**Kick-off: lid arm for coffee kiosks**

A kiosk operator needs a six-axis collaborative arm, with its lid picker, that bolts to the counter and closes cups. The operator runs the kiosks itself and its own technicians repair them, so a failed joint must be changed on site with hand tools. We plan 800 arms a year.

**Work**
- 3 kg at the tool face, 622 mm reach from the shoulder axis to the centre of the last wrist axis, 180°/s at every joint.
- Return to a taught point within 0.1 mm.
- Lid stack and cup stand on opposite sides, up to 500 mm from the base axis, with rims 100 to 150 mm above the counter. Their heights vary by 4 mm.
- Lids are 90 mm across, with an off-centre sip hole. Their middle lies level with the bead or up to 6 mm above it. They close at 30 N; the cup buckles above 50 N.
- 400 drinks a day for five years.

**Fit**
- Counter: four M6 threads on a 110 mm circle, and two 5 mm pins, 3 mm high, 110 mm apart on a line 10 mm off centre. The arm may cover a 150 mm circle there, connector apart.
- Tool face to ISO 9409-1-50-4-M6, for other tools later.
- The cabinet below gives 48 V DC for about 200 W on average, two 24 V safety circuits and CAN.
- At most 17 kg, for one technician to lift.

**Surroundings**
- People reach in beside it without a fence: ISO 10218-1 and ISO/TS 15066 apply. With the power off it must stay where it is.
- Steam, milk and a wet cloth daily, 5 to 40 °C. It must wipe clean. Whatever touches a lid must suit food.

We are a robot builder with a machine shop. Our toolroom makes two-part moulds and dies only, and one fitter builds each arm at a bench.

The designer's answer:

**What 3 kg at 622 mm costs the shoulder**

The worst static case is the arm stretched level. I estimate 0.63 kg for the upper arm, 2.05 kg for the elbow joint, 0.46 kg for the forearm, 1.38 kg for each wrist joint and 0.25 kg for the tool flange. With the load, the moment about the shoulder is 9.81 × (4.63 × 0.622 + 2.76 × 0.514 + 0.46 × 0.35 + 2.05 × 0.284 + 0.63 × 0.142) = 50 N m. With the tool face turned farthest out I estimate 52 N m. Of this, the payload makes only 18 N m, so mass far out decides the design.

The same sum gives 22 N m at the elbow. At wrist 1 it is at most 9.81 × 4.63 × 0.149 = 6.8 N m.

**Three joint sizes in an offset chain**

One joint size for all six axes would need the fewest tools. But a 2.9 kg shoulder joint at each wrist axis adds 9.81 × 1.5 × 1.65 = 24 N m, and the shoulder would need about 75 N m. Six sizes would multiply the tools. I take three: 110 mm barrels for base and shoulder, 94 mm for the elbow, 76 mm for the wrists.

The links are 284 and 230 mm, and the wrist adds 108 mm. With all links in one plane, the forearm would meet the upper arm early. I set it 111 mm to the side, which leaves 111 − 36.5 − 27 = 47.5 mm between the tubes, and the elbow bends 150° each way. The other axes turn 175° each way, so the base serves both sides of the kiosk.

**No backlash at the end of the arm**

A planetary reducer with 3 arc minutes of play would lose 0.55 mm at 630 mm, over five times the allowance. I use bought strain wave reducers with crossed roller bearings. The flexspline is held and the ring turns, which gives 101 to 1. At 180°/s the motor runs at 30 × 101 = 3,030 rpm.

| Joint | Static need | Rated / peak | Motor at rated load | Motor rating |
|---|---|---|---|---|
| Shoulder | 50 to 52 N m | 52 / 107 N m | 0.69 N m | 1 N m |
| Elbow | 22 to 23 N m | 31 / 70 N m | 0.41 N m | 0.5 N m |
| Wrist | 6.8 N m | 10 / 36 N m | 0.13 N m | 0.25 N m |

Motor torque is joint torque / (101 × 0.75). The base has the shoulder's drive; its axis is vertical, so it only accelerates. The largest motor has 0.15 N m/A and gives back 0.15 × 317 × √(2/3) = 39 V at full speed, under the 48 V supply.

**Everything round one hollow axis**

Cables outside would catch cloths and hands. They run through a 13 mm bore in the three arm joints and 8 mm in the wrists, so reducer, frameless motor, brake, encoders and drive board are stacked round a cable tube. The tube turns with the output and brings its angle to the rear, where one board reads both output and motor. The two readings, with the motor current, also show contact with a person.

The rear bearing locates the motor shaft both ways. The front one floats against a wave washer, so the cam's thrust does not reach it. Shims under the encoder board's pillars set the 0.4 mm sensor gap.

**Staying up with the power off**

Each motor has a spring-applied friction brake. Through the reducer the three sizes hold 0.8 × 101 = 81 N m, 50 N m and 15 N m, above every static need, yet a hard push can slip them. One safety circuit feeds the gate drivers, the other the brakes. The motors do the stopping; the brakes hold.

**Castings with their screws under rubber**

The housings are T-shaped, with a seat across the inside and cap bosses behind it. High-pressure die casting cannot use the sand core that this needs. Gravity die casting can, in a two-part die that opens on the plane of both axes. The A356 barrels have 4 mm walls, or 3.5 mm in the wrists, milled to 2.7 mm round the reducer. Both links are cast the same way; the upper arm's 73 mm tube with a 66 mm bore sees 107,000 / 12,700 = 8 MPa at peak torque.

At each seam a spigot enters a collar and radial screws hold it. In the large size ten M4 screws share the 107 N m peak: 107 / (10 × 0.05) = 214 N each as torsion, and 4 × 107 / (10 × 0.1) = 428 N on the most loaded one as bending. A stretched rubber band covers them and comes off by hand. A lip seal closes each turning gap. The caps are moulded PC-ABS on foam gaskets, and white silicone plugs close their screw wells. The two large caps stand 4 mm higher than their wires need. Without that their wells would be only 1.4 mm deep at the edge, which the screw's head fills, and a plug would have nothing to grip there.

**Bolts right under the barrel**

The given 110 mm bolt circle lies under the wall of a 109 mm neck. On a plain flange the neck would cover the inner half of each bolt and foul a straight key. I flare the foot to 130 mm and mill four pockets, 20 mm wide and 42 mm high, for upright M6 × 30 screws. It is turned from 6061 hollow bar, which needs no die. The pockets leave 3 mm of wall behind them and 1.7 mm above, under the seam groove.

Open pockets would collect milk round the screws. A moulded silicone plug, 0.2 mm oversize on each side, fills each one flush with the foot and is hollow over the screw's head.

**Lift by the middle, close by the rim**

Jaws cannot get under the bead of a nested lid. A 20 mm bellows cup lifts the middle, clear of the sip hole, and an acetal bell round it presses the bead. The cup stands 2 mm out of the bell and gives 9 mm, so it takes lids from 1 mm under to 7 mm over their bead.

Both ride on a plunger with 8 mm of stroke. The spring has 1.4 mm wire, 12.6 mm mean diameter and 6 coils: 2.8 N/mm. Fitted 8 mm short, it gives 22 N, and 45 N at full stroke. Driven 3 to 7 mm in, it presses with 31 to 42 N over the 4 mm of height variation. Pump and filter sit on the same bent bracket, centred by a pilot and a dowel.

**Seven links of wire**

200 W at 48 V is 4.2 A, so I use AWG18 up to the elbow and AWG20 beyond. Two power wires, two safety lines and a twisted CAN pair run from board to board. They lie loose along each axis, held at both ends, and take half a turn each way. The plugs pass the tube one after the other.

**Bench joints, then upward**

The fitter builds and runs in each joint alone. The arm then goes up from the foot, with each wire link threaded as its seam closes. The caps and their plugs follow, then the lid picker, built aside. The foot's plugs go in last, at the kiosk, once the counter screws are tight. To change a joint, a technician picks out the well plugs, opens the caps, cuts the cable ties, takes off the guard plates, unplugs the links, rolls back two bands, undoes two rings of screws and draws the links out. Dots at the seams give the rough zero; calibration follows.

**Verdicts**

- 3 kg at 622 mm: not shown yet. With the load's centre at the tool face, the estimated 52 N m takes the shoulder's whole 52 N m rating, with no margin. The parts must be weighed, and the arm lightened or the reducer enlarged if they exceed the estimate. A load whose centre lies farther out must be lighter. The picker counts as payload.
- 180°/s: met on voltage; to be tested under load.
- 0.1 mm: to be tested.
- Stations at 500 mm: met. With the tool pointing outward, wrist 2 stands only 500 − 181 = 319 mm from the base axis; over a 150 mm rim it reaches √(514² − 166² + 138²) = 506 mm.
- Lid shape: met by calculation. 30 N and 50 N: to be tested. The calculated 31 to 42 N leaves little at the low end for the spring's tolerance, so a spring with more preload has to be worked out before release.
- Five years, 730,000 drinks: to be tested. The wires' life in twist is the main doubt; their twist per metre must first be compared with the maker's limit.
- Counter pattern and 150 mm circle: met, 130 mm, with four screws on 110 mm and a hole and a slot, 4 mm deep, for the 5 mm pins, which stand 3 mm high. Tool face: met, with four M6 on 50 mm, a 63 mm spigot, a 31.5 mm recess and a 6 mm pin hole.
- 200 W average: to be tested. The shoulder alone draws 52 × 3.14 / 0.75 = 218 W at rated torque and full speed, so that is for bursts.
- 48 V, safety circuits and CAN: the wiring provides for them; the boards are to be tested.
- 17 kg: met, 15.2 kg estimated.
- Power-off hold: met by calculation.
- ISO 10218-1 and ISO/TS 15066: missed so far. At full reach, with shoulder, elbow and wrist 1 turning together at full speed, the wrist moves at 3.14 × (0.622 + 0.338 + 0.108) = 3.4 m/s, which will need limiting near people. The six axes have no hard stops, and at full fold the wrist can touch the upper arm, so the controller must bar those poses. Before the arm works beside people, it needs proven safety-rated limits on speed, force and joint angle that stop the fold while a hand still fits between wrist and upper arm. Their values, and what they cost in cycle time and folding range, have to be worked out and measured.
- Wipes clean: missed at the picker, which has a cable and two hoses outside. Before the arm goes into a kiosk, a smooth removable cover must enclose the cable and hoses; its weight comes off the payload. That weight, and a shape that clears the moving plunger and its hose, have to be worked out. Silicone plugs close the foot's pockets and the caps' screw wells; whether they stay in and wipe clean under a wet cloth is to be tested. Steam and 5 to 40 °C: to be tested.
- Food contact: acetal and silicone both come in food grades; the suppliers' certificates are to be checked.
- Joint change with hand tools: met; the time is to be tested.
- Two-part tools: met for moulds and dies, missed for the housings' core boxes. The housings' sand cores are undercut at the cap bosses, so their core boxes need loose pieces. The toolroom does not make such boxes, so a foundry must supply them before any housing can be cast, at a price still to be asked. One fitter per arm: to be tested on the first batch. 800 arms a year are 4,800 joints: not shown, as the number of fitters and dies has still to be worked out.

The model still lacks the safety-rated limits, the picker's cover, its spring with more preload and the housings' core boxes.

design.py (build123d, millimetres) builds the pieces and their assembly, and ends with product, the parts list, where each made piece names the folder of its shop programs. Its other words: bodies: what moves as one, the first standing still; joins: how the copies of a body hold; joints: a tree, each at 0 in the pose drawn; stops: copies that meet at the end of a range; couples: gears, screws, belts and cables; springs: their two ends; order: each copy with the way it comes from, and how far; show: about six seconds of the product at work; stands: false if it is held, hung or bolted down; mounted: what a wall, door or bench holds; yearly: how many are made in a year; spec: the ratings, loads, sizes and flows of such a product; drives: what moves each axis; tools: tool points with their payload; harnesses: wires and cables with their ends, holds and runs, cut to length. Part 1 of 3:

FILE: design.py
"""Six-axis collaborative arm, 3 kg and 622 mm, with the lid picker of a coffee kiosk."""
import math
from collections import defaultdict
from functools import cache

from build123d import *


# Links
SHOULDER_HEIGHT = 140.2  # mounting face to J2
UPPER_ARM = 284  # J2 to J3
FOREARM = 230  # J3 to J4
FOREARM_STEP = 111  # the forearm's centre line back from the upper arm's
TOOL_FACE = 102.6  # from J5
UPPER_TUBE, UPPER_BORE = 73, 66
UPPER_COLLARS = (10, 7)  # full diameter beyond the bands, at the shoulder and at the elbow
UPPER_FLARES = (16, 8)
FORE_TUBE, FORE_WALL = 54, 3.2
FORE_COLLAR, FORE_FLARE = 7, 8
DOME_ROOT, DOME_TIP, DOME_BLEND = 30, -29, 10  # the round elbow: its ends beside the forearm's line, its blend into the tube

# Pose and travel, in degrees
SWING = -25  # arm plane from +x
RISE = 45.5  # upper arm above level
BEND = 43  # forearm down from the upper arm's line
YAW = 24  # tool axis from the J4 axis
TRAVEL, ELBOW_TRAVEL = 175, 150  # each way from the upright, stretched arm
SPEED = 180
RATIO = 101  # 200 and 202 teeth: the flexspline is held, the ring turns with the motor
EFFICIENCY = 0.75

# Fits
LEAD = (chamfer, 0.5)  # lead-in of bores, pilots and shaft ends
EASE = (chamfer, 0.3)
SLIP = 0.04  # off a pilot or shaft
CLOSE = 0.01  # off one that centres the cam or an encoder ring, H6/h5
TIGHT = 0.02  # on a pressed pin or pilot; half of it on a bearing seat, k5
RUBBER_TIGHT = 0.4  # on a pressed rubber bush; half of it on a shaft seal
BOND = 0.06  # round a bonded seat
CLEAR = {2: 2.4, 2.5: 2.9, 3: 3.4, 4: 4.5, 6: 6.6}
PITCH = {2: 0.4, 2.5: 0.45, 3: 0.5, 4: 0.7, 5: 0.8, 6: 1}
CAP_HEAD = {2: 3.8, 2.5: 4.5, 3: 5.5, 4: 7}  # ISO 4762
BUTTON_HEAD = {2.5: 4.7, 3: 5.7, 6: 10.5}  # ISO 7380
SUNK_HEAD = 2.24  # ISO 10642, times the thread

# Seams: a spigot in a collar, held by radial screws that a rubber band hides
BAND_T, BAND_STRETCH = 1.5, 1.8  # its bore is moulded this much under the collar; drawn as moulded, it stands 0.9 proud when stretched on
SEAM_GAP, SEAM_SLIP = 0.5, 0.08  # from the collar's mouth to the shoulder or the wear ring, and off the spigot
TURNING_GAP, DUST_SEAT = 2, 2  # of a seam that turns, and the rebate of its lip seal
DUST_LIP, DUST_TIP, DUST_PRESS = 2, 0.6, 0.3  # the lip leans in so far, and presses on the wear ring
WEAR_T, WEAR_LAP = 0.4, 5  # that ring is bonded to the output flange and stands clear of the collar
ZERO_DOT, ZERO_DEPTH, ZERO_OFF = 2, 0.5, 4  # a dot on each side of the seam: they meet at the joint's zero
HEAD_SINK = 0.2
LEDGE = 2.5  # the spigot stops on it
DOWEL, DOWEL_LEN, DOWEL_OUT, DOWEL_SLOT, SLOT_PAST = 3, 8, 2.5, 3.1, 2  # clocks the seam

# Housings and caps
SEAT_T, SEAT_RIM = 8, 4.5  # ring that carries the drive
LIP, LIP_PLAY = 3, 0.3  # centres the cap
CAP_WALL, CAP_DRAFT = 2, 1
CAP_BEVEL, CAP_ROUND = 6, 4  # its edge, and both corners of that
CAP_SCREW, CAP_SCREW_INSET, CAP_ANGLE = (2.5, 8), 5.2, 60  # three hold it down on bosses of the housing
BOSS_W, BOSS_LEN, BOARD_PASS = 6, 8, 1.4  # those bosses, and the play of the boards between them
WELL, WELL_WALL, WELL_ROUND = 6.5, 1.2, 0.4  # for the cap screws, at the mouth; the floors of the wells are the cap's seat
WELL_PLUG_AT, WELL_PLUG_LEN, WELL_RAISE = 4.5, 3, 4  # a white plug keeps dirt out of each well; the large cap is raised so far to hold its plugs
GASKET_T, GASKET_GAP = 2, 1.3  # closed-cell foam, squeezed by 35%

# Drive, the same in all joints
PILOT = 3  # of the output flange on the toothed ring, and of the adapter in the carrier
UNDER_HEAD, COUNTERBORE = 3, 6
BRIM_T, BRIM_SPIGOT = 3, 2
SHIELD_SCREW, SHIELD_SINK = (2, 5), (4.2, 2.2)  # two close the motor; their counterbore
MOTOR_DOWEL_LEN, MOTOR_DOWEL_SINK = 12, 0.3  # clocks adapter, carrier and housing
MOAT, MOAT_FLOOR = 10, 3  # lightens the output flange
CORD, GROOVE_W, GROOVE_DEPTH = 1, 1.4, 0.8  # O-rings
CAM_WEB, CAM_PILOT, CAM_SCREWS = 3, 1.5, 4
ADAPTER_T, CARRIER_WALL, WINDING_GAP = 4, 10.5, 1
SEAL_W, SEAL_RISE, SEAL_WALL = 4, 7, 1.5
TRACK_UNDER, TRACK_RAMP = 0.2, 1  # the seal's track is thinner than the front bearing, which passes it without touching
ROTOR_OVERHANG = 2
RELIEF_W, RELIEF_DEPTH = 1.5, 0.2  # run-out of the wheel at the ground bearing seats
# The rear bearing locates the motor shaft both ways: its outer ring is clamped on a shoulder of the carrier, its inner ring lies between a shoulder and a snap ring.
# The front bearing floats, and its wave washer takes up the play toward the encoders, so that the cam's thrust can only widen their gap.
SHOULDER_T, SHOULDER_RISE = 1.2, 2
RETAINER_T, RETAINER_W, RETAINER_PLAY, RETAINER_NIP = 2, 2.3, 0.5, 0.15  # the pockets of its ears lie so far under the ring's face, so that it bears on the ring
EAR, EAR_OUT, EAR_ANGLE, EAR_SCREW, EAR_TAPPED = 8, 3, 90, (2, 6), 5.5
SNAP_T, SNAP_W, SNAP_GROOVE, SNAP_DEPTH, SNAP_LAND = 1.2, 1.75, 1.3, 0.4, 0.8  # snap ring for shafts, type SW: it has no lugs
WASHER_PRESS = 0.15  # the wave washer as fitted, pressing on both seats
TAPPED = 7.5  # depth of the small blind threads
KEY, KEY_LEN, KEY_DEPTH, KEY_AT = 2, 6, 1.2, 4.5  # DIN 6885 A
BRAKE_T, BRAKE_HEAD, BRAKE_ANGLE = 12, 7.5, 60
CLIP_T, CLIP_GROOVE = 1, 1.1  # snap ring for bores, type SB: it has no lugs

# Rear stack, measured from the back of the motor carrier
STEADY_AT, STEADY_FLOAT = 9, 1  # bearing of the cable tube, which is free to slide in it
MOTOR_RING_AT, MOTOR_RING_SET, MOTOR_RING_HUB, RING_WEB = 13, 14.7, 3, 0.8  # its web stops on the end of the shaft
SHAFT_END = 16
OUTPUT_RING_AT, OUTPUT_RING_SET, OUTPUT_RING_END = 17.5, 24, 26  # it slides on the tube, is gauged level with the motor's ring, and is locked above the encoder board
OUTPUT_RING_HUB = 2
SET_LEN, SET_FLAT, SET_FLAT_W = 2, 0.15, 3  # each ring's set screw bears on a flat; at 0.1 N m it presses 250 N, under half of what dents the tube
TUBE_END, TUBE_OUT, BUSH_LIP = 32.5, 2.5, 1  # the tube stands out of the output flange, for its bush
BOARD_T, GUARD_T = 1.6, 1.5
LOW_PILLAR, MID_PILLAR, TOP_PILLAR, PILLAR_STUD, PILLAR_AF = 20, 8, 12, 6, 5
SHIM, SHIM_BORE, SHIM_T = 6, 3, 0.5  # under the low pillars; tracks, pillars and sensors are gauged, and it is picked from 0.1 to 1 in tenths
SENSOR_T, SENSOR_GAP = 1, 0.4  # that sets the gap within 0.1
ENCODER_AT = SHIM_T + LOW_PILLAR
TRACK_FACE = ENCODER_AT - SENSOR_T - SENSOR_GAP  # all magnetic tracks lie in this plane
DRIVE_AT = ENCODER_AT + BOARD_T + MID_PILLAR
GUARD_AT = DRIVE_AT + BOARD_T + MID_PILLAR
GUARD_HUB, GUARD_ARM, GROMMET_HOLE = 28, 6.5, 8
GUARD_SLOT, GUARD_SLOT_ANGLE = 3, 60  # the wires slip in and out through it, with their plugs on
LEAD_HOLE, LEAD_BUSH_BORE = 7, 5.8
SOCKET_ANGLES = {"axis": 328, "axis signal": 300, "side": 58, "side signal": 31, "motor": 180, "brake": 215, "encoder": 90}  # on the drive board
RISER_ANGLES = {"motor": 142, "brake": 229}  # where wires pass the boards' edge
SOCKET_INSET, BRAKE_INSET = 7.5, 4.5
POWER_NETS = ["+48V", "GND"]
SIGNAL_NETS, SAFE_VOLTS = ["SAFE_GATE", "CANH", "CANL", "SAFE_BRAKE"], 24
PHASES = ["U", "V", "W"]
MOTOR_NETS = ["T_MOTOR", *PHASES, "GND"]
BRAKE_NETS = ["SAFE_BRAKE", "BRAKE"]
ENCODER_NETS = ["+5V", "GND", "SCK", "MISO", "MOSI", "CS_MOTOR", "CS_OUTPUT", "GND"]
TOOL_NETS = ["+24V", "GND", "DO0", "DO1", "DI0", "DI1", "AI0", "AI1"]
SENSORS = {"iC-MU": (1.28, 3.6), "iC-MU150": (1.5, 3.6), "iC-MU200": (2, 4)}  # pole width of the master track; how far the nonius track lies inside it


class Joint:
    """One size of joint. Its z runs along the axis toward the cap, from where the branch (along x) crosses it."""
    ring_pilot = PILOT

    def __init__(self):
        self.neck = self.barrel - 1  # branch and link ends
        self.collar = self.barrel - 2 * BAND_T
        self.room = self.barrel - 2 * self.wall
        self.lip = self.barrel - 2 * CAP_WALL - LIP_PLAY
        self.flange_face = -self.front - self.band / 2
        self.flange_back = -self.front + self.band / 2
        self.wear_seat = self.flange_back + SEAM_GAP
        self.nose = self.wear_seat + TURNING_GAP
        self.spline_face = self.flange_back - self.ring_pilot
        self.shaft_face = self.spline_face + 4 + CAM_WEB
        self.brim = self.spline_face + self.gear_len
        self.ring_face = self.brim - self.ring_len
        self.carrier_face = self.brim + ADAPTER_T
        self.seat = self.carrier_face + self.carrier_flange
        self.hub_end = self.carrier_face + self.front_bearing[2]
        self.washer_seat = self.carrier_face - self.washer_high
        self.seal_face = self.washer_seat - SEAL_WALL - SEAL_W
        self.stack_from = self.hub_end + WINDING_GAP + self.winding
        self.stack_to = self.stack_from + self.stack
        self.floor = self.stack_to + self.winding + WINDING_GAP
        self.deck = self.floor + CARRIER_WALL
        self.rear_from = self.floor + SHOULDER_T
        self.rear_to = self.rear_from + self.rear_bearing[2]
        self.cap_seat, self.cap_circle = self.rim + LIP, self.barrel - 2 * CAP_SCREW_INSET
        self.tube = self.steady[0]
        self.shaft_bore = self.tube + 2
        self.shaft_hollow, self.hollow_from = self.steady[1] - 1.5, self.shaft_face + TAPPED + 2
        self.motor_pilot = self.motor + 1
        self.shaft_nose = self.front_bearing[0] - 1
        self.shaft_tail = self.rear_bearing[0] - 1
        self.cam_seat = (self.shaft_nose - CLOSE, self.shaft_face, self.shaft_face + CAM_PILOT + 1)  # diameter, from, to
        self.seal_track = (self.front_bearing[0] - TRACK_UNDER, self.cam_seat[2] + 1.5, self.carrier_face - TRACK_RAMP)
        self.front_seat = (self.front_bearing[0] + TIGHT / 2, self.carrier_face, self.hub_end)
        self.rear_seat = (self.rear_bearing[0] + TIGHT / 2, self.rear_from, self.rear_to + SNAP_GROOVE + SNAP_LAND)
        self.brim_oring = self.brim_bore + 4
        self.spline_oring = self.output_circle - 6
        self.branch_seam = Pos(self.branch, 0, 0) * Rot(0, 90, 0)


class ArmJoint(Joint):
    """What J1, J2 and J3 share"""
    family = "Arm"
    front_bearing, rear_bearing, steady = (30, 42, 7), (25, 37, 7), (15, 21, 4)  # 6806, 6805, 6702
    clip_groove, clip_width = 21.5, 1.75
    washer, washer_high, washer_free, preload = (41.6, 35, 0.5), 2, 4, 75  # outside, bore, thickness; heights; N
    cam_circle, cam_screw = 23, 3
    brake, brake_circle, brake_watts = 52, 46, 7
    motor_ring, motor_track, motor_scale = 55, 42, ("iC-MU", 64)  # outside and inside of the tracks; sensor and pole pairs
    output_ring, output_scale = 33.5, ("iC-MU150", 32)
    pillar_circle, board = 62, 72


class LargeJoint(ArmJoint):
    """J1 and J2."""
    name = "Large"
    barrel, front, back, branch, band = 110, 77, 68 + WELL_RAISE, 64, 11  # front and branch end at the middle of their bands
    rim, blend = 57.5, 3
    wall, front_bore, branch_bore, socket, seam_screws, seam_screw = 4, 102, 95, 100, 10, 4
    gear, gear_len, ring_len, teeth, spline, brim_bore = 90, 29, 20.5, 51, 70, 70  # size 20
    gear_circle, gear_screws, output_circle, output_screws = 84, 12, 62, 16
    motor, motor_gap, rotor_bore, stack, winding, motor_rim = 70, 51, 40, 14, 5, 2
    carrier, carrier_flange, lead_radius, gear_screw_len, grommet = 78, 3.5, 31, 35, 3.5
    rated, peak, torque_constant, brake_piece = 52, 107, 0.15, "Arm brake"  # N m at the joint; N m/A at the motor


class ElbowJoint(ArmJoint):
    """J3."""
    name = "Elbow"
    barrel, front, back, branch, band = 94, 66, 67, 63, 9
    rim, blend = 52.5, 5
    wall, front_bore, branch_bore, socket, seam_screws, seam_screw = 4, 86, 85, 85, 8, 3
    gear, gear_len, ring_len, teeth, spline, brim_bore = 80, 26.5, 19, 43, 60, 60  # size 17
    gear_circle, gear_screws, output_circle, output_screws = 74, 12, 54, 16
    motor, motor_gap, rotor_bore, stack, winding, motor_rim = 60, 43, 33, 10, 4.5, 1.8
    carrier, carrier_flange, lead_radius, gear_screw_len, grommet = 68, 4.5, 28.5, 35, 3
    rated, peak, torque_constant, brake_piece = 31, 70, 0.13, "Elbow brake"


class WristJoint(Joint):
    """J4, J5 and J6."""
    name = family = "Wrist"
    barrel, front, back, branch, band = 76, 56.5, 69, 51.5, 9
    rim, blend = 43.5, 5
    wall, front_bore, branch_bore, socket, seam_screws, seam_screw = 3.5, 70.6, 67, 67, 6, 3
    gear, gear_len, ring_len, teeth, spline, brim_bore = 70, 23.5, 16.5, 35.5, 50, 48  # size 14
    gear_circle, gear_screws, output_circle, output_screws = 64, 8, 44, 8
    ring_pilot = 2.5  # the wear ring runs clear of the heads of the reducer's screws
    motor, motor_gap, rotor_bore, stack, winding, motor_rim = 50, 35, 26, 8, 4, 1.6
    carrier, carrier_flange, lead_radius, gear_screw_len, grommet = 58, 3.5, 23.5, 30, 3
    front_bearing, rear_bearing, steady = (20, 32, 7), (20, 32, 7), (10, 15, 4)  # 6804, 6804, 6700
    clip_groove, clip_width = 15.4, 1.3
    washer, washer_high, washer_free, preload = (31.6, 26.4, 0.4), 1.6, 3, 50
    cam_circle, cam_screw = 15.5, 2
    brake, brake_circle, brake_watts = 43, 37.5, 4
    motor_ring, motor_track, motor_scale = 43.5, 30, ("iC-MU200", 32)
    output_ring, output_scale = 29, ("iC-MU", 32)
    pillar_circle, board = 51, 59
    rated, peak, torque_constant, brake_piece = 10, 36, 0.11, "Wrist brake"


LARGE, ELBOW, WRIST = LargeJoint(), ElbowJoint(), WristJoint()

FOOT, FOOT_SIDE, FOOT_FLARE = 130, 39, 15
FOOT_SEAM = SHOULDER_HEIGHT - LARGE.front
FOOT_ROOM, FOOT_HATCH, FOOT_LEDGE = 92, 70, 14
BOLT_CIRCLE, BOLT_HOLE, BOLT_SEAT = 110, 6.5, 14  # four M6
POCKET_W, POCKET_H, POCKET_BACK, POCKET_CORNER = 20, 42, 49, 4.5  # out through the flare: room for an upright M6 x 30 and a plain key
PLUG_HOLLOW, PLUG_HOLLOW_H = 13, 8  # in the plug of each pocket, over the screw's head
LOCATOR, LOCATOR_SLOT, LOCATOR_DEPTH, LOCATOR_AT = 5, 7, 4, (-10, 55)
COVER, COVER_T, COVER_RECESS, COVER_CIRCLE = 92, 1.5, 4, 81
INLET_FLAT, INLET_HEIGHT, INLET_THREAD, INLET_PITCH, INLET_LEN = 63, 25, 20, 1.5, 9
EARTH_ANGLE, LUG_T = 90, 0.8
CLAMP, CLAMP_ARM, CLAMP_AT = 4.5, 9, 38  # holds the wires of the socket

# Tool flange, ISO 9409-1-50-4-M6
ISO_CIRCLE, ISO_THREAD, ISO_DRILLED = 50, 6, 11  # tapped 9.5 deep, for 8 of screw
ISO_SPIGOT, ISO_SPIGOT_LEN = 63, 6.5
ISO_RECESS, ISO_DOWEL, ISO_DEPTH = 31.5, 6, 6.2
TOOL_WALL, TOOL_ROOM, TOOL_SUMP, TOOL_SUMP_FLOOR = 13, 64, 40, 2.5
TOOL_PILLAR = 6
PORT_AT, PORT_FLAT, PORT_THREAD, PORT_PITCH, PORT_LEN = 70, 36.5, 10, 0.75, 6  # M8 socket
PORT_FLAT_W = 14
TOOL_SOCKETS = {"power": (21, 60), "signal": (22, 300), "lines": (6, 180)}  # on the tool board: radius, angle
PEG, PEG_AT, PEG_PITCH = 1.7, 18.5, 2.5  # of its Nano-Fit power socket

# Lid picker: x across, y along the tool axis from its face, z up
BRACKET_T, BRACKET_BEND, BRACKET_W = 4, 4, 50
SHELF_HEIGHT, SHELF_LEN, SHELF_CORNER = 36, 90, 10
PILOT_LEN, PILOT_SHANK, PILOT_SCREW, TOOL_DOWEL_LEN = 5, 8, (6, 8), 10  # centre and clock the bracket on the ISO 9409-1 face
WING_ROOT, WING_END = (-16, 14), 4.5
PAD_AT, BELL_TOP = (-7, 78), -30
BELL, BELL_WAIST, BELL_BACK, BELL_HEIGHT, BELL_LAND = 90, 80, 76, 18, 3
BELL_MOUTH, BELL_WALL, BELL_VENT, BELL_VENT_CIRCLE = 84, 2.5, 6.2, 44  # its rim presses the bead of a 90 mm lid; it holds no vacuum
BELL_POCKET, BELL_HOLE = 24, 10  # in its boss, for the pad
PAD, PAD_HEIGHT, PAD_NECK, PAD_WALL, PAD_FOLDS, PAD_FOLD, PAD_WAIST = 20, 26, 5, 1.5, 2, 18.4, 14.8  # bellows cup, on the middle of the lid and clear of the sip hole
PAD_THREAD, PAD_PITCH, PAD_STUD, PAD_HEX, PAD_HEX_T, PAD_POST = 9.73, 0.907, 7.5, 14, 5, 7  # its G1/8 fitting
PAD_PROUD = 2  # the lip stands out of the bell and gives 9: it takes a lid whose middle lies from 1 under to 7 over its bead
PAD_SEAT = BELL_TOP - BELL_HEIGHT - PAD_PROUD + PAD_HEIGHT + PAD_HEX_T
STEM, STEM_FLAT, STEM_FLAT_W, STEM_BORE, STEM_PORT, STEM_TURN = 16, 6.5, 10, 3.5, -2, 235
STEM_FOOT, STEM_THREAD, STEM_SHOULDER = PAD_SEAT + BELL_WALL, 8.5, 4  # the thread's depth at the pad; the seat of the spring
ROD, ROD_PLAY, STROKE = 10, 0.08, 8
SPRING, SPRING_WIRE, SPRING_COILS, SPRING_FREE = 14, 1.4, 6, 35
GUIDE, GUIDE_LEN = 16, 23  # its bush, above the underside of the shelf
GUIDE_FLANGE, GUIDE_FLANGE_T, GUIDE_FLATS, GUIDE_SCREWS = 30, 5, 20, 23
STOP_PIN_AT, STOP_PIN_LEN = 9, 12  # it runs in a slot of the bush, ends the stroke both ways and keeps the stem from turning
SPRING_LEN = SHELF_HEIGHT - GUIDE_FLANGE_T - STEM_SHOULDER
FILTER, FILTER_LEN, FILTER_TILT = 11, 54, 10
CLIP_SCREW_AT, CLIP_ARM, CLIP_W, CLIP_WALL = (-47, 8), 13, 8, 1.2
PUMP, PUMP_AT, PUMP_SCREWS, PUMP_PORT_AT = (22, 54, 26), (0, 38), 20, (-2, -9)  # between the lines of the flange screws
ELBOW_FITTING = (33, 13)  # out from the pump, and down
FITTING, FITTING_LEN, FITTING_THREAD, HOSE = 8, 12, 5, 3


def section(*corners):
    """Half section about z through corners (diameter, z); a third entry, (chamfer or fillet, size), breaks that corner."""
    with BuildSketch(Plane.XZ) as half:
        Polygon(*[(d / 2, z) for d, z, *_ in corners], align=None)
        for d, z, *edge in corners:
            for treat, size in edge:
                treat(half.vertices().sort_by_distance((d / 2, z))[0], size)
    return half.sketch


def ring_section(bore, outside, z0, z1):
    return section((bore, z0), (outside, z0), (outside, z1), (bore, z1))


def polar(radius, angle, z=0):
    return radius * math.cos(math.radians(angle)), radius * math.sin(math.radians(angle)), z


FLIP = Rot(180, 0, 0)
ABOVE = (Align.CENTER, Align.CENTER, Align.MIN)
BELOW = (Align.CENTER, Align.CENTER, Align.MAX)


def circle_of(diameter, count, z, start=0, facing=Location()):
    """Places on a bolt circle."""
    return [Pos(polar(diameter / 2, start + k * 360 / count, z)) * facing for k in range(count)]


def radial(diameter, angle=0, z=0):
    """A place on a round face, its z pointing outward."""
    return Rot(0, 0, angle) * Pos(diameter / 2, 0, z) * Rot(0, 90, 0)


def seam_screws(j, diameter):
    return [radial(diameter, (k + 0.5) * 360 / j.seam_screws) for k in range(j.seam_screws)]


@cache
def socket_cut(j):
    """What is cut from a neck to make the collar of a seam; z = 0 is the middle of the band, the mouth looks to +z."""
    half = j.band / 2
    with BuildPart() as cut:
        revolve(ring_section(j.collar, j.barrel + 2, -half, half + 1), Axis.Z)
        revolve(section((0, -half), (j.socket, -half), (j.socket, half - LEAD[1]), (j.socket + 4 * LEAD[1], half + LEAD[1]), (0, half + LEAD[1])), Axis.Z)
        head = SUNK_HEAD * j.seam_screw
        with Locations(*seam_screws(j, j.collar + 2 * HEAD_SINK)):
            Cone(0, head / 2 + 2 * HEAD_SINK, head / 2 + 2 * HEAD_SINK, align=BELOW)
            Cylinder(CLEAR[j.seam_screw] / 2, head, align=BELOW)
        with Locations((j.socket / 2, 0, -SLOT_PAST)):
            Box(j.band, DOWEL_SLOT, j.band, align=ABOVE)
    return cut.part


@cache
def spigot_holes(j, depth):
    """The radial threads and the dowel hole of a seam's spigot."""
    with BuildPart() as holes:
        with Locations(*seam_screws(j, j.socket + 2)):
            Cylinder(j.seam_screw / 2, depth + 1, align=BELOW)
        with Locations(radial(j.socket + 2 * DOWEL_OUT)):
            Cylinder(DOWEL / 2 - TIGHT / 2, DOWEL_LEN, align=BELOW)
    return holes.part


def nose_dot(j):
    return radial(j.barrel, 90, j.nose + DUST_SEAT + ZERO_OFF)


def neck_dot(j, angle=270):
    """In the frame of the seam."""
    return radial(j.neck, angle, -j.band / 2 - ZERO_OFF / 2)


def spigot_thread(j):
    return 2 * j.seam_screw + 1


def spigot_bore(j):
    return j.socket - 2 * spigot_thread(j) - 1


# ---------------------------------------------------------------- Skin of a joint

@cache
def housing_skin(j):
    with BuildPart() as skin:
        with Locations((0, 0, j.nose)):
            Cylinder(j.barrel / 2, j.cap_seat - j.nose, align=ABOVE, rotation=(0, 0, 180))
        with Locations(Rot(0, 90, 0)):
            Cylinder(j.neck / 2, j.branch + j.band / 2, align=ABOVE)
        fillet([e for e in skin.edges() if e.geom_type not in (GeomType.LINE, GeomType.CIRCLE)], j.blend)
    return skin.part


def cap_holes(j, z):
    return circle_of(j.cap_circle, 3, z, CAP_ANGLE)


def cap_bosses(j, stock):
    """Inside the back of the barrel; each runs out into the wall at 45 degrees."""
    inner, outer, top, root = j.cap_circle - BOSS_W - 2, j.room + 2, j.cap_seat + stock, j.cap_seat - BOSS_LEN + 1
    with BuildPart() as bosses:
        with BuildSketch(Plane.XY.offset(top)), PolarLocations((j.cap_circle + BOSS_W) / 2, 3, CAP_ANGLE):
            SlotCenterToCenter(BOSS_W, BOSS_W)
        extrude(amount=-3 * BOSS_LEN)
        revolve(section((inner, top), (inner, root), (outer, root - (outer - inner) / 2), (outer, top)), Axis.Z, mode=Mode.INTERSECT)
    return bosses.part


def housing_room(j, stock=0, past=1):
    """The cored inside, with stock on the faces that are machined; it runs past the three mouths."""
    front = j.room if j.front_bore == j.room else min(j.front_bore - 2 * stock, j.room)
    seat_from, seat_to = j.seat - stock, j.seat + SEAT_T
    bridge = j.gear_circle + 2 * SEAT_RIM  # the seat, where it spans the mouth of the branch
    root = [(fillet, 2)] * bool(stock)
    throat, ledge, mouth = j.socket - 2 * LEDGE, j.branch - j.band / 2, j.branch + j.band / 2 + past
    with BuildPart() as room:
        revolve(Rot(0, 90, 0) * section((0, 0), (j.branch_bore, 0), (j.branch_bore, ledge - 2 * LEDGE), (throat, ledge - LEDGE), (throat, mouth), (0, mouth)), Axis.X)
        revolve(ring_section(0, bridge, j.seat, seat_to), Axis.Z, mode=Mode.SUBTRACT)
        revolve(ring_section(0, min(bridge, front), seat_from, seat_to), Axis.Z, mode=Mode.SUBTRACT)
        revolve(section((0, j.nose - past), (front, j.nose - past), (front, seat_from, *root), (j.carrier - 2 * stock, seat_from), (j.carrier - 2 * stock, seat_to),
                        (j.room, seat_to, (fillet, 3)), (j.room, j.cap_seat + past), (0, j.cap_seat + past)), Axis.Z)
        add(cap_bosses(j, stock), mode=Mode.SUBTRACT)
    return room.part


def housing(j):
    with BuildPart() as part:
        add(housing_skin(j))
        add(housing_room(j), mode=Mode.SUBTRACT)
        if j.front_bore > j.room:
            revolve(ring_section(0, j.front_bore, j.nose, j.seat), Axis.Z, mode=Mode.SUBTRACT)
        with Locations((0, 0, j.seat)):
            Cone(j.carrier / 2 + LEAD[1], j.carrier / 2 - LEAD[1], 2 * LEAD[1], align=ABOVE, mode=Mode.SUBTRACT)
        revolve(ring_section(j.lip, j.barrel + 2, j.rim, j.cap_seat), Axis.Z, mode=Mode.SUBTRACT)
        with Locations((0, 0, j.cap_seat)):
            Hole((j.board + BOARD_PASS) / 2, BOSS_LEN + 2)
        with Locations(*cap_holes(j, j.cap_seat)):
            Hole(CAP_SCREW[0] / 2, TAPPED)
        add(j.branch_seam * socket_cut(j), mode=Mode.SUBTRACT)
        with Locations(*gear_holes(j, j.seat)):
            Cylinder(3 / 2, SEAT_T + 3, align=ABOVE, mode=Mode.SUBTRACT)
        with Locations(motor_dowel(j, j.seat)):
            Cylinder(DOWEL_SLOT / 2, SEAT_T + 3, align=ABOVE, mode=Mode.SUBTRACT)
        revolve(ring_section(j.collar, j.barrel + 2, j.nose, j.nose + DUST_SEAT), Axis.Z, mode=Mode.SUBTRACT)
        with Locations(nose_dot(j), j.branch_seam * neck_dot(j)):
            Hole(ZERO_DOT / 2, ZERO_DEPTH)
    return part.part


def gear_holes(j, z, facing=Location()):
    return circle_of(j.gear_circle, j.gear_screws, z, 180 / j.gear_screws, facing)


def shield_holes(j, z, facing=Location()):
    return circle_of(j.gear_circle, 2, z, 90, facing)


def motor_dowel(j, z):
    return Pos(-j.gear_circle / 2, 0, z)


def cap_skin(j, inset=0):
    """The cap as a solid; with the wall as inset, the room under it."""
    foot, side, top, slope = j.rim + GASKET_GAP, j.barrel - 2 * inset, j.back - inset, math.tan(math.radians(CAP_DRAFT))
    bevel, corner = CAP_BEVEL - inset * (2 - math.sqrt(2)), (fillet, CAP_ROUND - inset)
    crown = side - 2 * (top - bevel - foot) * slope
    floor, mouth = j.cap_seat + CAP_WALL - inset, WELL / 2 + WELL_WALL * inset / CAP_WALL
    depth = j.back + 1 - floor
    with BuildPart() as skin:
        revolve(section((0, foot), (side, foot), (crown, top - bevel, corner), (crown - 2 * bevel, top, corner), (0, top)), Axis.Z)
        with Locations((0, 0, floor)), PolarLocations(j.cap_circle / 2, 3, CAP_ANGLE):
            Cone(mouth - depth * slope, mouth, depth, align=ABOVE, mode=Mode.SUBTRACT)
        rims, floors = skin.edges(Select.NEW).filter_by(GeomType.LINE, reverse=True), skin.edges().filter_by_position(Axis.Z, floor - 0.01, floor + 0.01)
        fillet(rims - floors if inset else rims + floors, WELL_ROUND)
    return skin.part


def cap(j):
    with BuildPart() as part:
        add(cap_skin(j))
        add(cap_skin(j, CAP_WALL), mode=Mode.SUBTRACT)
        with Locations(*cap_holes(j, j.cap_seat)):
            Hole(CLEAR[CAP_SCREW[0]] / 2)
    return part.part


def flat_ring(outside, bore, thickness):
    with BuildPart() as part:
        with BuildSketch():
            Circle(outside / 2)
            Circle(bore / 2, mode=Mode.SUBTRACT)
        extrude(amount=thickness)
    return part.part


def band(j):
    half, bore = j.band / 2, j.collar - BAND_STRETCH
    with BuildPart() as part:
        revolve(section((bore, -half), (j.barrel, -half, (fillet, 0.5)), (j.barrel, half, (fillet, 0.5)), (bore, half)), Axis.Z)
    return part.part


def dust_ring_inside(j):
    """From the tip of the lip to the rear; z = 0 is the nose of the housing."""
    tip, bore = WEAR_T - TURNING_GAP - DUST_PRESS, j.collar + BOND
    return [(j.barrel - 2 * DUST_LIP, tip), (j.barrel - 2 * (DUST_LIP + DUST_TIP), tip + DUST_TIP), (bore, -DUST_TIP / 2), (bore, DUST_SEAT)]


def dust_ring(j):
    """The lip seal of a turning seam, flush with the barrel; it runs in food-grade grease."""
    with BuildPart() as part:
        revolve(section(*dust_ring_inside(j), (j.barrel, DUST_SEAT), (j.barrel, -DUST_TIP / 2)), Axis.Z)
    return part.part


def wear_ring(j):
    return flat_ring(j.neck, j.socket - 2 * WEAR_LAP, WEAR_T)


# ---------------------------------------------------------------- Made pieces of a drive

def output_flange_section(j):
    return section((j.tube, j.flange_face, EASE), (j.socket - SEAM_SLIP, j.flange_face, LEAD), (j.socket - SEAM_SLIP, j.wear_seat, EASE),
                   (j.spline + SLIP, j.wear_seat, LEAD), (j.spline + SLIP, j.spline_face), (j.tube, j.spline_face, EASE))


def output_holes(j, z, facing=Location()):
    return circle_of(j.output_circle, j.output_screws, z, 180 / j.output_screws, facing)


def moat_circle(j):
    return j.output_circle - COUNTERBORE - MOAT - 3


def output_flange(j):
    with BuildPart() as part:
        revolve(output_flange_section(j), Axis.Z)
        revolve(ring_section(moat_circle(j) - MOAT, moat_circle(j) + MOAT, j.flange_face, j.spline_face - MOAT_FLOOR), Axis.Z, mode=Mode.SUBTRACT)
        with Locations(*output_holes(j, j.flange_face, FLIP)):
            CounterBoreHole(CLEAR[3] / 2, COUNTERBORE / 2, j.spline_face - UNDER_HEAD - j.flange_face)
        add(Pos(0, 0, -j.front) * spigot_holes(j, spigot_thread(j)), mode=Mode.SUBTRACT)
    return part.part


def cable_tube_section(j):
    """Turns with the output and carries its angle to the rear encoder."""
    bore, bonded, seat, body = j.tube - 2, j.tube - SLIP, j.tube - CLOSE, j.tube + 1
    start, shoulder, end = j.flange_face - TUBE_OUT, j.deck + STEADY_AT - STEADY_FLOAT, j.deck + TUBE_END
    return section((bore, start, EASE), (bonded, start, EASE), (bonded, j.spline_face), (body, j.spline_face),
                   (body, shoulder), (seat, shoulder), (seat, end, EASE), (bore, end, EASE))


def tube_flat(j):
    return radial(j.tube - 2 * SET_FLAT, 0, j.deck + OUTPUT_RING_SET)


def shaft_flat(j):
    return radial(j.shaft_tail - 2 * SET_FLAT, 0, j.deck + MOTOR_RING_SET)


def cable_tube(j):
    with BuildPart() as part:
        revolve(cable_tube_section(j), Axis.Z)
        with Locations(tube_flat(j)):
            Box(SET_FLAT_W, j.tube, 1, align=ABOVE, mode=Mode.SUBTRACT)
    return part.part


def adapter_section(j):
    bore, outside, _ = j.front_bearing
    face, seal, spigot, pilot = j.brim - BRIM_SPIGOT, bore + SEAL_RISE, j.brim_bore - CLOSE, j.motor_pilot + TIGHT
    hub, web = seal + 2 * SEAL_WALL, j.seal_face + SEAL_W
    return section((seal, j.seal_face, LEAD), (hub, j.seal_face, EASE), (hub, face), (spigot, face, EASE), (spigot, j.brim), (j.gear, j.brim, EASE),
                   (j.gear, j.carrier_face, EASE), (pilot, j.carrier_face), (pilot, j.carrier_face + PILOT, EASE), (outside + 6, j.carrier_face + PILOT),
                   (outside + 6, j.hub_end, LEAD), (outside, j.hub_end, LEAD), (outside, j.washer_seat), (seal - 2, j.washer_seat), (seal - 2, web), (seal, web))


def adapter(j):
    with BuildPart() as part:
        revolve(adapter_section(j), Axis.Z)
        with Locations(*gear_holes(j, j.brim)):
            Hole(CLEAR[3] / 2)
        with Locations(*shield_holes(j, j.brim, FLIP)):
            CounterBoreHole(CLEAR[SHIELD_SCREW[0]] / 2, SHIELD_SINK[0] / 2, SHIELD_SINK[1])
        with Locations(motor_dowel(j, j.brim)):
            Hole((DOWEL - TIGHT) / 2)
    return part.part


def carrier_section(j):
    outside = j.rear_bearing[1]
    stator, coils, shoulder = j.motor + BOND, j.motor - 1.6, outside - 2 * SHOULDER_RISE
    pilot_end, register = j.seat + SEAT_T, j.carrier_face + PILOT + 0.5
    return section((j.motor_pilot, j.carrier_face, LEAD), (j.gear, j.carrier_face, EASE), (j.gear, j.seat, EASE), (j.carrier - SLIP, j.seat),
                   (j.carrier - SLIP, pilot_end), (j.carrier - 0.6, pilot_end + 1), (j.carrier - 0.6, j.deck, EASE), (outside, j.deck, LEAD), (outside, j.rear_from),
                   (shoulder, j.rear_from), (shoulder, j.floor, EASE), (coils, j.floor), (coils, j.stack_to), (stator, j.stack_to), (stator, register + 1), (j.motor_pilot, register))


def carrier_relief(j):
    """Diameter and both ends of the groove at the rear bearing's shoulder."""
    return j.rear_bearing[1] + 2 * RELIEF_DEPTH, j.rear_from, j.rear_from + CLIP_GROOVE


def ears(j, z):
    return circle_of(j.rear_bearing[1] + 2 * EAR_OUT, 3, z, EAR_ANGLE)


def retainer_outline(j):
    outside = j.rear_bearing[1] - RETAINER_PLAY
    with BuildSketch() as plate:
        Circle(outside / 2)
        with Locations(*ears(j, 0)):
            Circle(EAR / 2)
        Circle(outside / 2 - RETAINER_W, mode=Mode.SUBTRACT)
    return plate.sketch


def bearing_retainer(j):
    with BuildPart() as part:
        extrude(retainer_outline(j), amount=RETAINER_T)
        with Locations(*ears(j, RETAINER_T)):
            CounterSinkHole(CLEAR[EAR_SCREW[0]] / 2, SUNK_HEAD * EAR_SCREW[0] / 2, counter_sink_angle=90)
    return part.part


def carrier(j):
    with BuildPart() as part:
        revolve(carrier_section(j), Axis.Z)
        revolve(ring_section(0, *carrier_relief(j)), Axis.Z, mode=Mode.SUBTRACT)
        with Locations(*ears(j, j.rear_to - RETAINER_NIP)):
            Cylinder((EAR + RETAINER_PLAY) / 2, CARRIER_WALL, align=ABOVE, mode=Mode.SUBTRACT)
            Hole(EAR_SCREW[0] / 2, EAR_TAPPED)
        with Locations(*gear_holes(j, j.seat)):
            Hole(CLEAR[3] / 2)
        with Locations(*shield_holes(j, j.seat)):
            Hole(SHIELD_SCREW[0] / 2)
        with Locations(motor_dowel(j, j.seat)):
            Hole(DOWEL_SLOT / 2)
        with Locations(*circle_of(j.pillar_circle, 3, j.deck)):
            Hole(3 / 2, TAPPED)
        with Locations(*circle_of(j.brake_circle, 3, j.deck, BRAKE_ANGLE)):
            Hole(2.5 / 2, TAPPED)
        with Locations(polar(j.lead_radius, RISER_ANGLES["motor"], j.deck)):
            Hole(LEAD_HOLE / 2, CARRIER_WALL + 2)
    return part.part


def motor_shaft_section(j, stock=0):
    """With stock a side on the seats of the cam, the seal and the two bearings, as it is turned."""
    front, rear = j.front_bearing[0], j.rear_bearing[0]
    nose, track, front_seat, rear_seat = (seat[0] + 2 * stock for seat in (j.cam_seat, j.seal_track, j.front_seat, j.rear_seat))
    collar, seat, tail = j.rotor_bore + 2, j.rotor_bore - SLIP, j.shaft_tail - CLOSE
    rotor_from, rotor_to = j.stack_from - ROTOR_OVERHANG, j.stack_to + ROTOR_OVERHANG
    (_, track_from, track_to), rear_end = j.seal_track, j.rear_seat[2]
    steady, end = j.deck + STEADY_AT, j.deck + SHAFT_END
    return section((j.shaft_bore, j.shaft_face, EASE), (nose, j.shaft_face, (chamfer, EASE[1] + stock)), *[(nose, j.cam_seat[2])] * (not stock),
                   (j.cam_seat[0] + 0.3, j.cam_seat[2]), (track, track_from + 6 * stock),  # the seal's lead-in
                   (track, track_to), (front_seat, j.carrier_face),
                   (front_seat, j.hub_end), (front + 3, j.hub_end), (front + 3, rotor_from - 1.5), (collar, rotor_from - 1.5), (collar, rotor_from),
                   (seat, rotor_from), (seat, rotor_to + 0.5, LEAD), (rear + 3, rotor_to + 0.5), (rear + 3, j.rear_from), (rear_seat, j.rear_from),
                   (rear_seat, rear_end - 2 * stock), (tail, rear_end + 1), (tail, end, EASE), (j.steady[1], end, EASE), (j.steady[1], steady),
                   (j.shaft_hollow, steady), (j.shaft_hollow, j.hollow_from), (j.shaft_bore, j.hollow_from))


def shaft_grooves(j):
    """Root diameter and both ends of the reliefs at the bearings' shoulders, and of the snap ring's groove."""
    front, rear = j.front_bearing[0], j.rear_bearing[0]
    return ((front - 2 * RELIEF_DEPTH, j.hub_end - RELIEF_W, j.hub_end), (rear - 2 * RELIEF_DEPTH, j.rear_from, j.rear_from + RELIEF_W),
            (rear - 2 * SNAP_DEPTH, j.rear_to, j.rear_to + SNAP_GROOVE))


def bore_grooves(j):
    """The same of the relief at the tube bearing's shoulder, and of its circlip's groove."""
    return [(j.clip_groove, j.deck + z, j.deck + z + CLIP_GROOVE) for z in (STEADY_AT, STEADY_AT + j.steady[2])]


def key_place(j):
    return radial(j.shaft_tail - 2 * KEY_DEPTH, 0, j.deck + KEY_AT)


def motor_shaft(j):
    with BuildPart() as part:
        revolve(motor_shaft_section(j), Axis.Z)
        for groove in bore_grooves(j):
            revolve(ring_section(0, *groove), Axis.Z, mode=Mode.SUBTRACT)
        for root, *ends in shaft_grooves(j):
            revolve(ring_section(root, root + 2, *ends), Axis.Z, mode=Mode.SUBTRACT)
        with Locations(*circle_of(j.cam_circle, CAM_SCREWS, j.shaft_face)):
            Hole(j.cam_screw / 2, TAPPED)
        with BuildSketch(key_place(j)):
            SlotOverall(KEY_LEN, KEY)
        extrude(amount=KEY, mode=Mode.SUBTRACT)
        with Locations(shaft_flat(j)):
            Box(SET_FLAT_W, j.shaft_tail, 1, align=ABOVE, mode=Mode.SUBTRACT)
    return part.part


def guard_plate(j):
    with BuildPart() as part:
        with BuildSketch() as plate:
            Circle(GUARD_HUB / 2)
            with PolarLocations(j.pillar_circle / 4, 3):
                SlotCenterToCenter(j.pillar_circle / 2, GUARD_ARM)
            fillet([v for v in plate.vertices() if math.hypot(v.X, v.Y) < GUARD_HUB / 2 + 1], 3)
            Circle(GROMMET_HOLE / 2, mode=Mode.SUBTRACT)
            with PolarLocations(GUARD_HUB / 2, 1, GUARD_SLOT_ANGLE):
                Rectangle(GUARD_HUB, GUARD_SLOT, mode=Mode.SUBTRACT)
            with PolarLocations(j.pillar_circle / 2, 3):
                Circle(CLEAR[3] / 2, mode=Mode.SUBTRACT)
        extrude(amount=GUARD_T)
    return part.part


def round_board(outside, bore, circle):
    with BuildPart() as part:
        with BuildSketch():
            Circle(outside / 2)
            if bore:
                Circle(bore / 2, mode=Mode.SUBTRACT)
            with PolarLocations(circle / 2, 3):
                Circle(3.2 / 2, mode=Mode.SUBTRACT)
        extrude(amount=BOARD_T)
    return part.part


def socket_radius(j, use):
    return j.board / 2 - (BRAKE_INSET if use == "brake" else SOCKET_INSET)


def drive_board_sizes(j):
    return j.board, j.tube + 4, j.pillar_circle


def encoder_board_sizes(j):
    return j.board, j.tube + 2 * OUTPUT_RING_HUB + 1.4, j.pillar_circle


def tool_board_sizes():
    return WRIST.board, 0, WRIST.pillar_circle


def master_track(sensor, pairs):
    return 2 * pairs * SENSORS[sensor][0] / math.pi


def sensor_radius(sensor, pairs):
    """Midway between the master and the nonius track."""
    return (master_track(sensor, pairs) - SENSORS[sensor][1]) / 2


def motor_amps(j, torque):
    return round(torque / (RATIO * EFFICIENCY * j.torque_constant), 1)


# ---------------------------------------------------------------- Bought units of a drive

def oring_groove(bore, z0, z1):
    return ring_section(bore + CORD - GROOVE_W, bore + CORD + GROOVE_W, z0, z1)


def flexspline(j):
    inside, outside, web = j.teeth - 1.2, j.teeth - 0.2, j.brim - BRIM_T
    with BuildPart() as part:
        revolve(section((inside, j.spline_face + 1), (outside, j.spline_face + 1), (outside, web), (j.gear, web), (j.gear, j.brim),
                        (j.brim_bore, j.brim, EASE), (j.brim_bore, web + 0.5), (inside, web + 0.5)), Axis.Z)
        revolve(oring_groove(j.brim_oring, j.brim - GROOVE_DEPTH, j.brim), Axis.Z, mode=Mode.SUBTRACT)
        with Locations(*gear_holes(j, j.brim)):
            Hole(CLEAR[3] / 2)
    return part.part


def raceway(j, play):
    """The vee of the crossed rollers, from the front to the rear."""
    race, middle = j.spline + 3 + play, (j.ring_face + j.brim - BRIM_T) / 2
    return (race, j.ring_face), (race, middle - 2.5), (race + 5, middle), (race, middle + 2.5)


def roller_ring(j):
    """Outer ring of the crossed roller bearing."""
    vee, back = raceway(j, 0.1), j.brim - BRIM_T
    with BuildPart() as part:
        revolve(section((j.gear, j.ring_face, EASE), (j.gear, back), (vee[0][0], back), *vee[::-1]), Axis.Z)
        with Locations(*gear_holes(j, j.brim)):
            Hole(CLEAR[3] / 2)
    return part.part


def circular_spline(j):
    """The toothed ring, with the inner ring and the rollers of the output bearing."""
    vee, back = raceway(j, -0.1), j.brim - BRIM_T - 0.5
    with BuildPart() as part:
        revolve(section((j.teeth + 0.2, j.spline_face), (j.spline, j.spline_face, LEAD), (j.spline, j.ring_face), *vee, (vee[0][0], back),
                        (j.teeth + 3, back), (j.teeth + 3, j.ring_face + 1), (j.teeth + 0.2, j.ring_face + 1)), Axis.Z)
        revolve(oring_groove(j.spline_oring, j.spline_face, j.spline_face + GROOVE_DEPTH), Axis.Z, mode=Mode.SUBTRACT)
        with Locations(*output_holes(j, j.spline_face)):
            Hole(3 / 2, TAPPED)
    return part.part


def wave_generator(j):
    """The cam in its flexible bearing, drawn round"""
    face, outside, recess = j.spline_face + 1, j.teeth - 1.4, j.cam_circle + CAP_HEAD[j.cam_screw] + 2
    with BuildPart() as part:
        revolve(section((recess, face), (outside, face, EASE), (outside, j.shaft_face + CAM_PILOT, EASE), (j.shaft_nose, j.shaft_face + CAM_PILOT, EASE),
                        (j.shaft_nose, j.shaft_face), (j.shaft_bore, j.shaft_face), (j.shaft_bore, j.shaft_face - CAM_WEB), (recess, j.shaft_face - CAM_WEB)), Axis.Z)
        with Locations(*circle_of(j.cam_circle, CAM_SCREWS, j.shaft_face)):
            Hole(CLEAR[j.cam_screw] / 2)
    return part.part


def stator(j):
    inner, outer, ease = j.motor_gap + 2.6, j.motor - 2 * j.motor_rim, (chamfer, 0.6)
    front, rear = j.stack_from - j.winding, j.stack_to + j.winding
    with BuildPart() as part:
        revolve(section((j.motor_gap, j.stack_from), (inner, j.stack_from), (inner, front, ease), (outer, front, ease), (outer, j.stack_from),
                        (j.motor, j.stack_from), (j.motor, j.stack_to, EASE), (outer, j.stack_to), (outer, rear, ease), (inner, rear, ease),
                        (inner, j.stack_to), (j.motor_gap, j.stack_to)), Axis.Z)
        with Locations((0, 0, j.stack_from)), PolarLocations(j.motor_gap / 2, 18):
            Box(2.2, 1.2, j.stack, align=ABOVE, mode=Mode.SUBTRACT)  # slot mouths
    return part.part

def magnet_rotor(j):
    outside, front = j.motor_gap - 1.2, j.stack_from - ROTOR_OVERHANG
    with BuildPart() as part:
        revolve(section((j.rotor_bore, front, LEAD), (outside, front), (outside, j.stack_to + ROTOR_OVERHANG), (j.rotor_bore, j.stack_to + ROTOR_OVERHANG)), Axis.Z)
        with Locations((0, 0, front)), PolarLocations(outside / 2, 20):
            Box(4, 0.5, j.stack + 2 * ROTOR_OVERHANG, align=ABOVE, mode=Mode.SUBTRACT)  # between the magnets
    return part.part


def brake_body(j):
    """Friction plate, three sleeves, armature and coil of the spring-applied brake."""
    bore = j.shaft_tail + 6
    with BuildPart() as part:
        revolve(ring_section(bore, j.brake, 0, 1.5), Axis.Z)
        revolve(section((bore, 3.7), (j.brake, 3.7), (j.brake, BRAKE_T, EASE), (bore, BRAKE_T)), Axis.Z)
        with Locations(*circle_of(j.brake_circle, 3, 0, BRAKE_ANGLE)):
            Cylinder(2.1, BRAKE_HEAD, align=ABOVE)
        with Locations(*circle_of(j.brake_circle, 3, BRAKE_T, BRAKE_ANGLE)):
            CounterBoreHole(CLEAR[2.5] / 2, 2.35, BRAKE_T - BRAKE_HEAD)
    return part.part


def brake_disc(j):
    hub, disc = j.shaft_tail + 5, j.brake_circle - 5.5
    with BuildPart() as part:
        revolve(section((j.shaft_tail, 1), (hub, 1), (hub, 1.7), (disc, 1.7), (disc, 3.5), (hub, 3.5), (hub, 8.5), (j.shaft_tail, 8.5)), Axis.Z)
        with Locations((j.shaft_tail / 2, 0, 0)):
            Box(2 * (KEY - KEY_DEPTH + 0.2), KEY, BRAKE_T, align=ABOVE, mode=Mode.SUBTRACT)
    return part.part


def motor_ring(j):
    hub, lip, web = j.shaft_tail + 2 * MOTOR_RING_HUB, j.steady[1], SHAFT_END + RING_WEB
    with BuildPart() as part:
        revolve(section((j.shaft_tail, MOTOR_RING_AT, EASE), (hub, MOTOR_RING_AT), (hub, SHAFT_END), (j.motor_ring, SHAFT_END), (j.motor_ring, TRACK_FACE),
                        (j.motor_track, TRACK_FACE), (j.motor_track, web), (lip, web), (lip, SHAFT_END), (j.shaft_tail, SHAFT_END)), Axis.Z)
        with Locations(radial(hub, 0, MOTOR_RING_SET)):
            Hole(2 / 2, MOTOR_RING_HUB + 1)
    return part.part


def output_ring(j):
    hub = j.tube + 2 * OUTPUT_RING_HUB
    with BuildPart() as part:
        revolve(section((j.tube, OUTPUT_RING_AT, EASE), (j.output_ring, OUTPUT_RING_AT), (j.output_ring, TRACK_FACE), (hub, TRACK_FACE),
                        (hub, OUTPUT_RING_END, EASE), (j.tube, OUTPUT_RING_END)), Axis.Z)
        with Locations(radial(hub, 0, OUTPUT_RING_SET)):
            Hole(2 / 2, OUTPUT_RING_HUB + 1)
    return part.part


def bearing_inner(bore, outside, width):
    race = bore + (outside - bore) / 3
    with BuildPart() as part:
        revolve(section((bore, 0, EASE), (race, 0), (race, width), (bore, width, EASE)), Axis.Z)
        with Locations((0, 0, width / 2)):
            Torus((bore + outside) / 4, (outside - bore) / 7 + 0.03, mode=Mode.SUBTRACT)
    return part.part


def bearing_outer(bore, outside, width):
    """The outer ring, with its row of balls as one ring"""
    race = outside - (outside - bore) / 3
    with BuildPart() as part:
        revolve(section((race, 0), (outside, 0, EASE), (outside, width, EASE), (race, width)), Axis.Z)
        with Locations((0, 0, width / 2)):
            Torus((bore + outside) / 4, (outside - bore) / 7)
    return part.part


def wave_washer(j):
    outside, bore, strip = j.washer
    rise = (j.washer_high - strip) / 2
    rims = [Edge.make_spline([polar(d / 2, a, rise + (rise + WASHER_PRESS) * math.cos(math.radians(3 * a))) for a in range(0, 360, 10)], periodic=True)
            for d in (bore, outside)]
    with BuildPart() as part:
        extrude(Face.make_surface_from_curves(*rims), amount=strip, dir=(0, 0, 1))
    return part.part


def open_ring(bore, width, thickness):
    with BuildPart() as part:
        with BuildSketch():
            Circle(bore / 2 + width)
            Circle(bore / 2, mode=Mode.SUBTRACT)
            with Locations((bore / 2, 0)):
                Rectangle(6, 4, mode=Mode.SUBTRACT)
        extrude(amount=thickness)
    return part.part


def circlip(j):
    return open_ring(j.clip_groove - 2 * j.clip_width, j.clip_width, CLIP_T)


def snap_ring(j):
    return open_ring(j.rear_bearing[0] - 2 * SNAP_DEPTH, SNAP_W, SNAP_T)


def shaft_seal(j):
    """Its lip as it lies on the track."""
    bore, lip = j.front_bearing[0], j.seal_track[0]
    outside = bore + SEAL_RISE + RUBBER_TIGHT / 2
    with BuildPart() as part:
        revolve(section((lip, 0.5), (bore + 1.5, 0.5), (bore + 3, 2.5), (bore + 4.5, 2.5), (bore + 4.5, 0), (outside, 0),
                        (outside, SEAL_W, EASE), (bore + 2, SEAL_W), (lip, 1.2)), Axis.Z)
    return part.part


def oring(bore):
    with BuildPart() as part:
        Torus((bore + CORD) / 2, CORD / 2)
    return part.part


def grommet(bore):
    """It is slit, closes round the bus wires and grips them; drawn whole"""
    hole, lip, soft = GROMMET_HOLE, GROMMET_HOLE + 3, (fillet, 0.6)
    with BuildPart() as part:
        revolve(section((bore, -1.5, soft), (lip, -1.5, soft), (lip, 0), (hole, 0), (hole, GUARD_T), (lip, GUARD_T), (lip, GUARD_T + 1.5, soft), (bore, GUARD_T + 1.5, soft)), Axis.Z)
    return part.part


def tube_bush(j):
    """Guards the wires at the mouth of the cable tube, and leaves its whole bore to the plugs."""
    bore, grip, outside, end = j.tube - 2, j.tube - RUBBER_TIGHT, j.tube + 3, -TUBE_OUT - BUSH_LIP
    with BuildPart() as part:
        revolve(section((bore, end, (fillet, 0.9)), (outside, end, (fillet, 1.2)), (outside, 0), (grip, 0, EASE), (grip, -TUBE_OUT), (bore, -TUBE_OUT)), Axis.Z)
    return part.part


def make_lead_bush():
    """Lines the hole by which the motor's leads leave the carrier."""
    outside = LEAD_HOLE + RUBBER_TIGHT
    with BuildPart() as part:
        revolve(section((LEAD_BUSH_BORE, -CARRIER_WALL, EASE), (outside, -CARRIER_WALL, EASE), (outside, 0), (LEAD_BUSH_BORE, 0, EASE)), Axis.Z)
    return part.part


# ---------------------------------------------------------------- Fasteners

def screw(d, length, head, top):
    """A socket screw from the corners of its head."""
    with BuildPart() as part:
        revolve(section((0, -length), (d, -length, (chamfer, d / 10)), *head, (0, top)), Axis.Z)
        with BuildSketch(Plane.XY.offset(top)):
            RegularPolygon(0.3 * d, 6, major_radius=False)
        extrude(amount=-0.45 * d, mode=Mode.SUBTRACT)
    return part.part


def cap_screw(d, length):
    return screw(d, length, [(d, 0), (CAP_HEAD[d], 0), (CAP_HEAD[d], d, (chamfer, d / 10))], d)


def button_screw(d, length):
    return screw(d, length, [(d, 0), (BUTTON_HEAD[d], 0), (BUTTON_HEAD[d], 0.55 * d, (fillet, 0.45 * d))], 0.55 * d)


def sunk_screw(d, length):
    return screw(d, length, [(d, (1 - SUNK_HEAD) * d / 2), (SUNK_HEAD * d, 0)], 0)


def set_screw(d, length):
    return screw(d, length, [(d, 0)], 0)


def dowel(d, length):
    with BuildPart() as part:
        revolve(section((0, 0), (d, 0, (chamfer, d / 10)), (d, length, (chamfer, d / 10)), (0, length)), Axis.Z)
    return part.part


def pillar_thread(length):
    return min(PILLAR_STUD, length - 1)


def pillar(length):
    with BuildPart() as part:
        with BuildSketch():
            RegularPolygon(PILLAR_AF / 2, 6, major_radius=False, rotation=30)
        extrude(amount=length)
        Cylinder(3 / 2, PILLAR_STUD, align=BELOW)
        with Locations((0, 0, length)):
            Hole(3 / 2, pillar_thread(length))
    return part.part


def make_brake_key():
    with BuildPart() as part:
        with BuildSketch():
            SlotOverall(KEY_LEN, KEY)
        extrude(amount=KEY)
    return part.part


# ---------------------------------------------------------------- Foot, links and tool flange

def foot_section():
    j = LARGE
    ledge, top = FOOT_SEAM - j.band / 2, FOOT_SEAM + j.band / 2
    return section((COVER + 1, 0, LEAD), (FOOT, 0, LEAD), (FOOT, FOOT_SIDE, (fillet, 8)), (j.neck, FOOT_SIDE + FOOT_FLARE, (fillet, 8)), (j.neck, ledge),
                   (j.collar, ledge), (j.collar, top), (j.socket, top, LEAD), (j.socket, ledge), (FOOT_ROOM, ledge), (FOOT_ROOM, FOOT_LEDGE),
                   (FOOT_HATCH, FOOT_LEDGE, LEAD), (FOOT_HATCH, COVER_RECESS), (COVER + 1, COVER_RECESS))


INLET = radial(2 * INLET_FLAT, 0, INLET_HEIGHT)
EARTH = polar(COVER_CIRCLE / 2, EARTH_ANGLE, FOOT_LEDGE)
CLAMP_POST = (CLAMP_AT, -CLAMP_ARM, FOOT_LEDGE)
FOOT_DOT = Pos(0, 0, FOOT_SEAM) * neck_dot(LARGE, 0)


def make_foot():
    with BuildPart() as part:
        revolve(foot_section(), Axis.Z)
        add(Pos(0, 0, FOOT_SEAM) * socket_cut(LARGE), mode=Mode.SUBTRACT)
        with BuildSketch(*[radial(2 * POCKET_BACK, angle, BOLT_SEAT + POCKET_H / 2) for angle in range(45, 360, 90)]):
            RectangleRounded(POCKET_H, POCKET_W, POCKET_CORNER)
        extrude(amount=FOOT / 2 - POCKET_BACK + 1, mode=Mode.SUBTRACT)
        with Locations(*circle_of(BOLT_CIRCLE, 4, 0, 45)):
            Hole(BOLT_HOLE / 2, BOLT_SEAT)
        with BuildSketch():
            with Locations(LOCATOR_AT):
                Circle(LOCATOR / 2)
            with Locations((LOCATOR_AT[0], -LOCATOR_AT[1])):
                SlotOverall(LOCATOR_SLOT, LOCATOR, rotation=90)
        extrude(amount=LOCATOR_DEPTH, mode=Mode.SUBTRACT)
        with Locations(*circle_of(COVER_CIRCLE, 4, 0, 45)):
            Hole(3 / 2, FOOT_LEDGE)
        with Locations(CLAMP_POST):
            Hole(3 / 2, FOOT_LEDGE)
        with Locations(EARTH):
            Hole(4 / 2, FOOT_LEDGE)
        with Locations(INLET):
            Box(FOOT, FOOT, FOOT / 2 - INLET_FLAT + 1, align=ABOVE, mode=Mode.SUBTRACT)
            Hole(INLET_THREAD / 2, INLET_THREAD)
        with Locations(FOOT_DOT):
            Hole(ZERO_DOT / 2, ZERO_DEPTH)
    return part.part


def make_pocket_plug():
    """Fills a bolt pocket flush with the foot; drawn as moulded, in the foot's frame, for a pocket on x."""
    with BuildPart() as part:
        with BuildSketch(radial(2 * POCKET_BACK, 0, BOLT_SEAT + POCKET_H / 2)):
            RectangleRounded(POCKET_H + RUBBER_TIGHT, POCKET_W + RUBBER_TIGHT, POCKET_CORNER + RUBBER_TIGHT / 2)
        extrude(amount=FOOT / 2 - POCKET_BACK + 1)
        revolve(foot_section(), Axis.Z, mode=Mode.INTERSECT)
        with Locations((BOLT_CIRCLE / 2, 0, BOLT_SEAT)):
            Box(PLUG_HOLLOW, PLUG_HOLLOW, 2 * PLUG_HOLLOW_H, mode=Mode.SUBTRACT)
    return part.part


def make_foot_cover():
    with BuildPart() as part:
        with BuildSketch():
            Circle(COVER / 2)
            with PolarLocations(COVER_CIRCLE / 2, 4, 45):
                Circle(CLEAR[3] / 2, mode=Mode.SUBTRACT)
        extrude(amount=COVER_T)
    return part.part


def panel_socket(thread, length, flats, barrel, high):
    with BuildPart() as part:
        with BuildSketch():
            RegularPolygon(flats / 2, 6, major_radius=False, rotation=30)
        extrude(amount=flats / 5)
        revolve(section((0, -length), (thread, -length, EASE), (thread, 0), (barrel, 0), (barrel, high, EASE), (barrel - 2, high), (barrel - 2, high / 2), (0, high / 2)), Axis.Z)
    return part.part


# The upper arm runs along z from J2.
UPPER_SEAMS = Pos(0, 0, LARGE.branch), Pos(0, 0, UPPER_ARM - ELBOW.branch) * FLIP
UPPER_ENDS = LARGE.branch - LARGE.band / 2, UPPER_ARM - ELBOW.branch + ELBOW.band / 2
UPPER_SHOULDERS = UPPER_ENDS[0] + LARGE.band + SEAM_GAP, UPPER_ENDS[1] - ELBOW.band - SEAM_GAP
UPPER_KNEES = UPPER_SHOULDERS[0] + UPPER_COLLARS[0], UPPER_SHOULDERS[1] - UPPER_COLLARS[1]
UPPER_WAISTS = UPPER_KNEES[0] + UPPER_FLARES[0], UPPER_KNEES[1] - UPPER_FLARES[1]
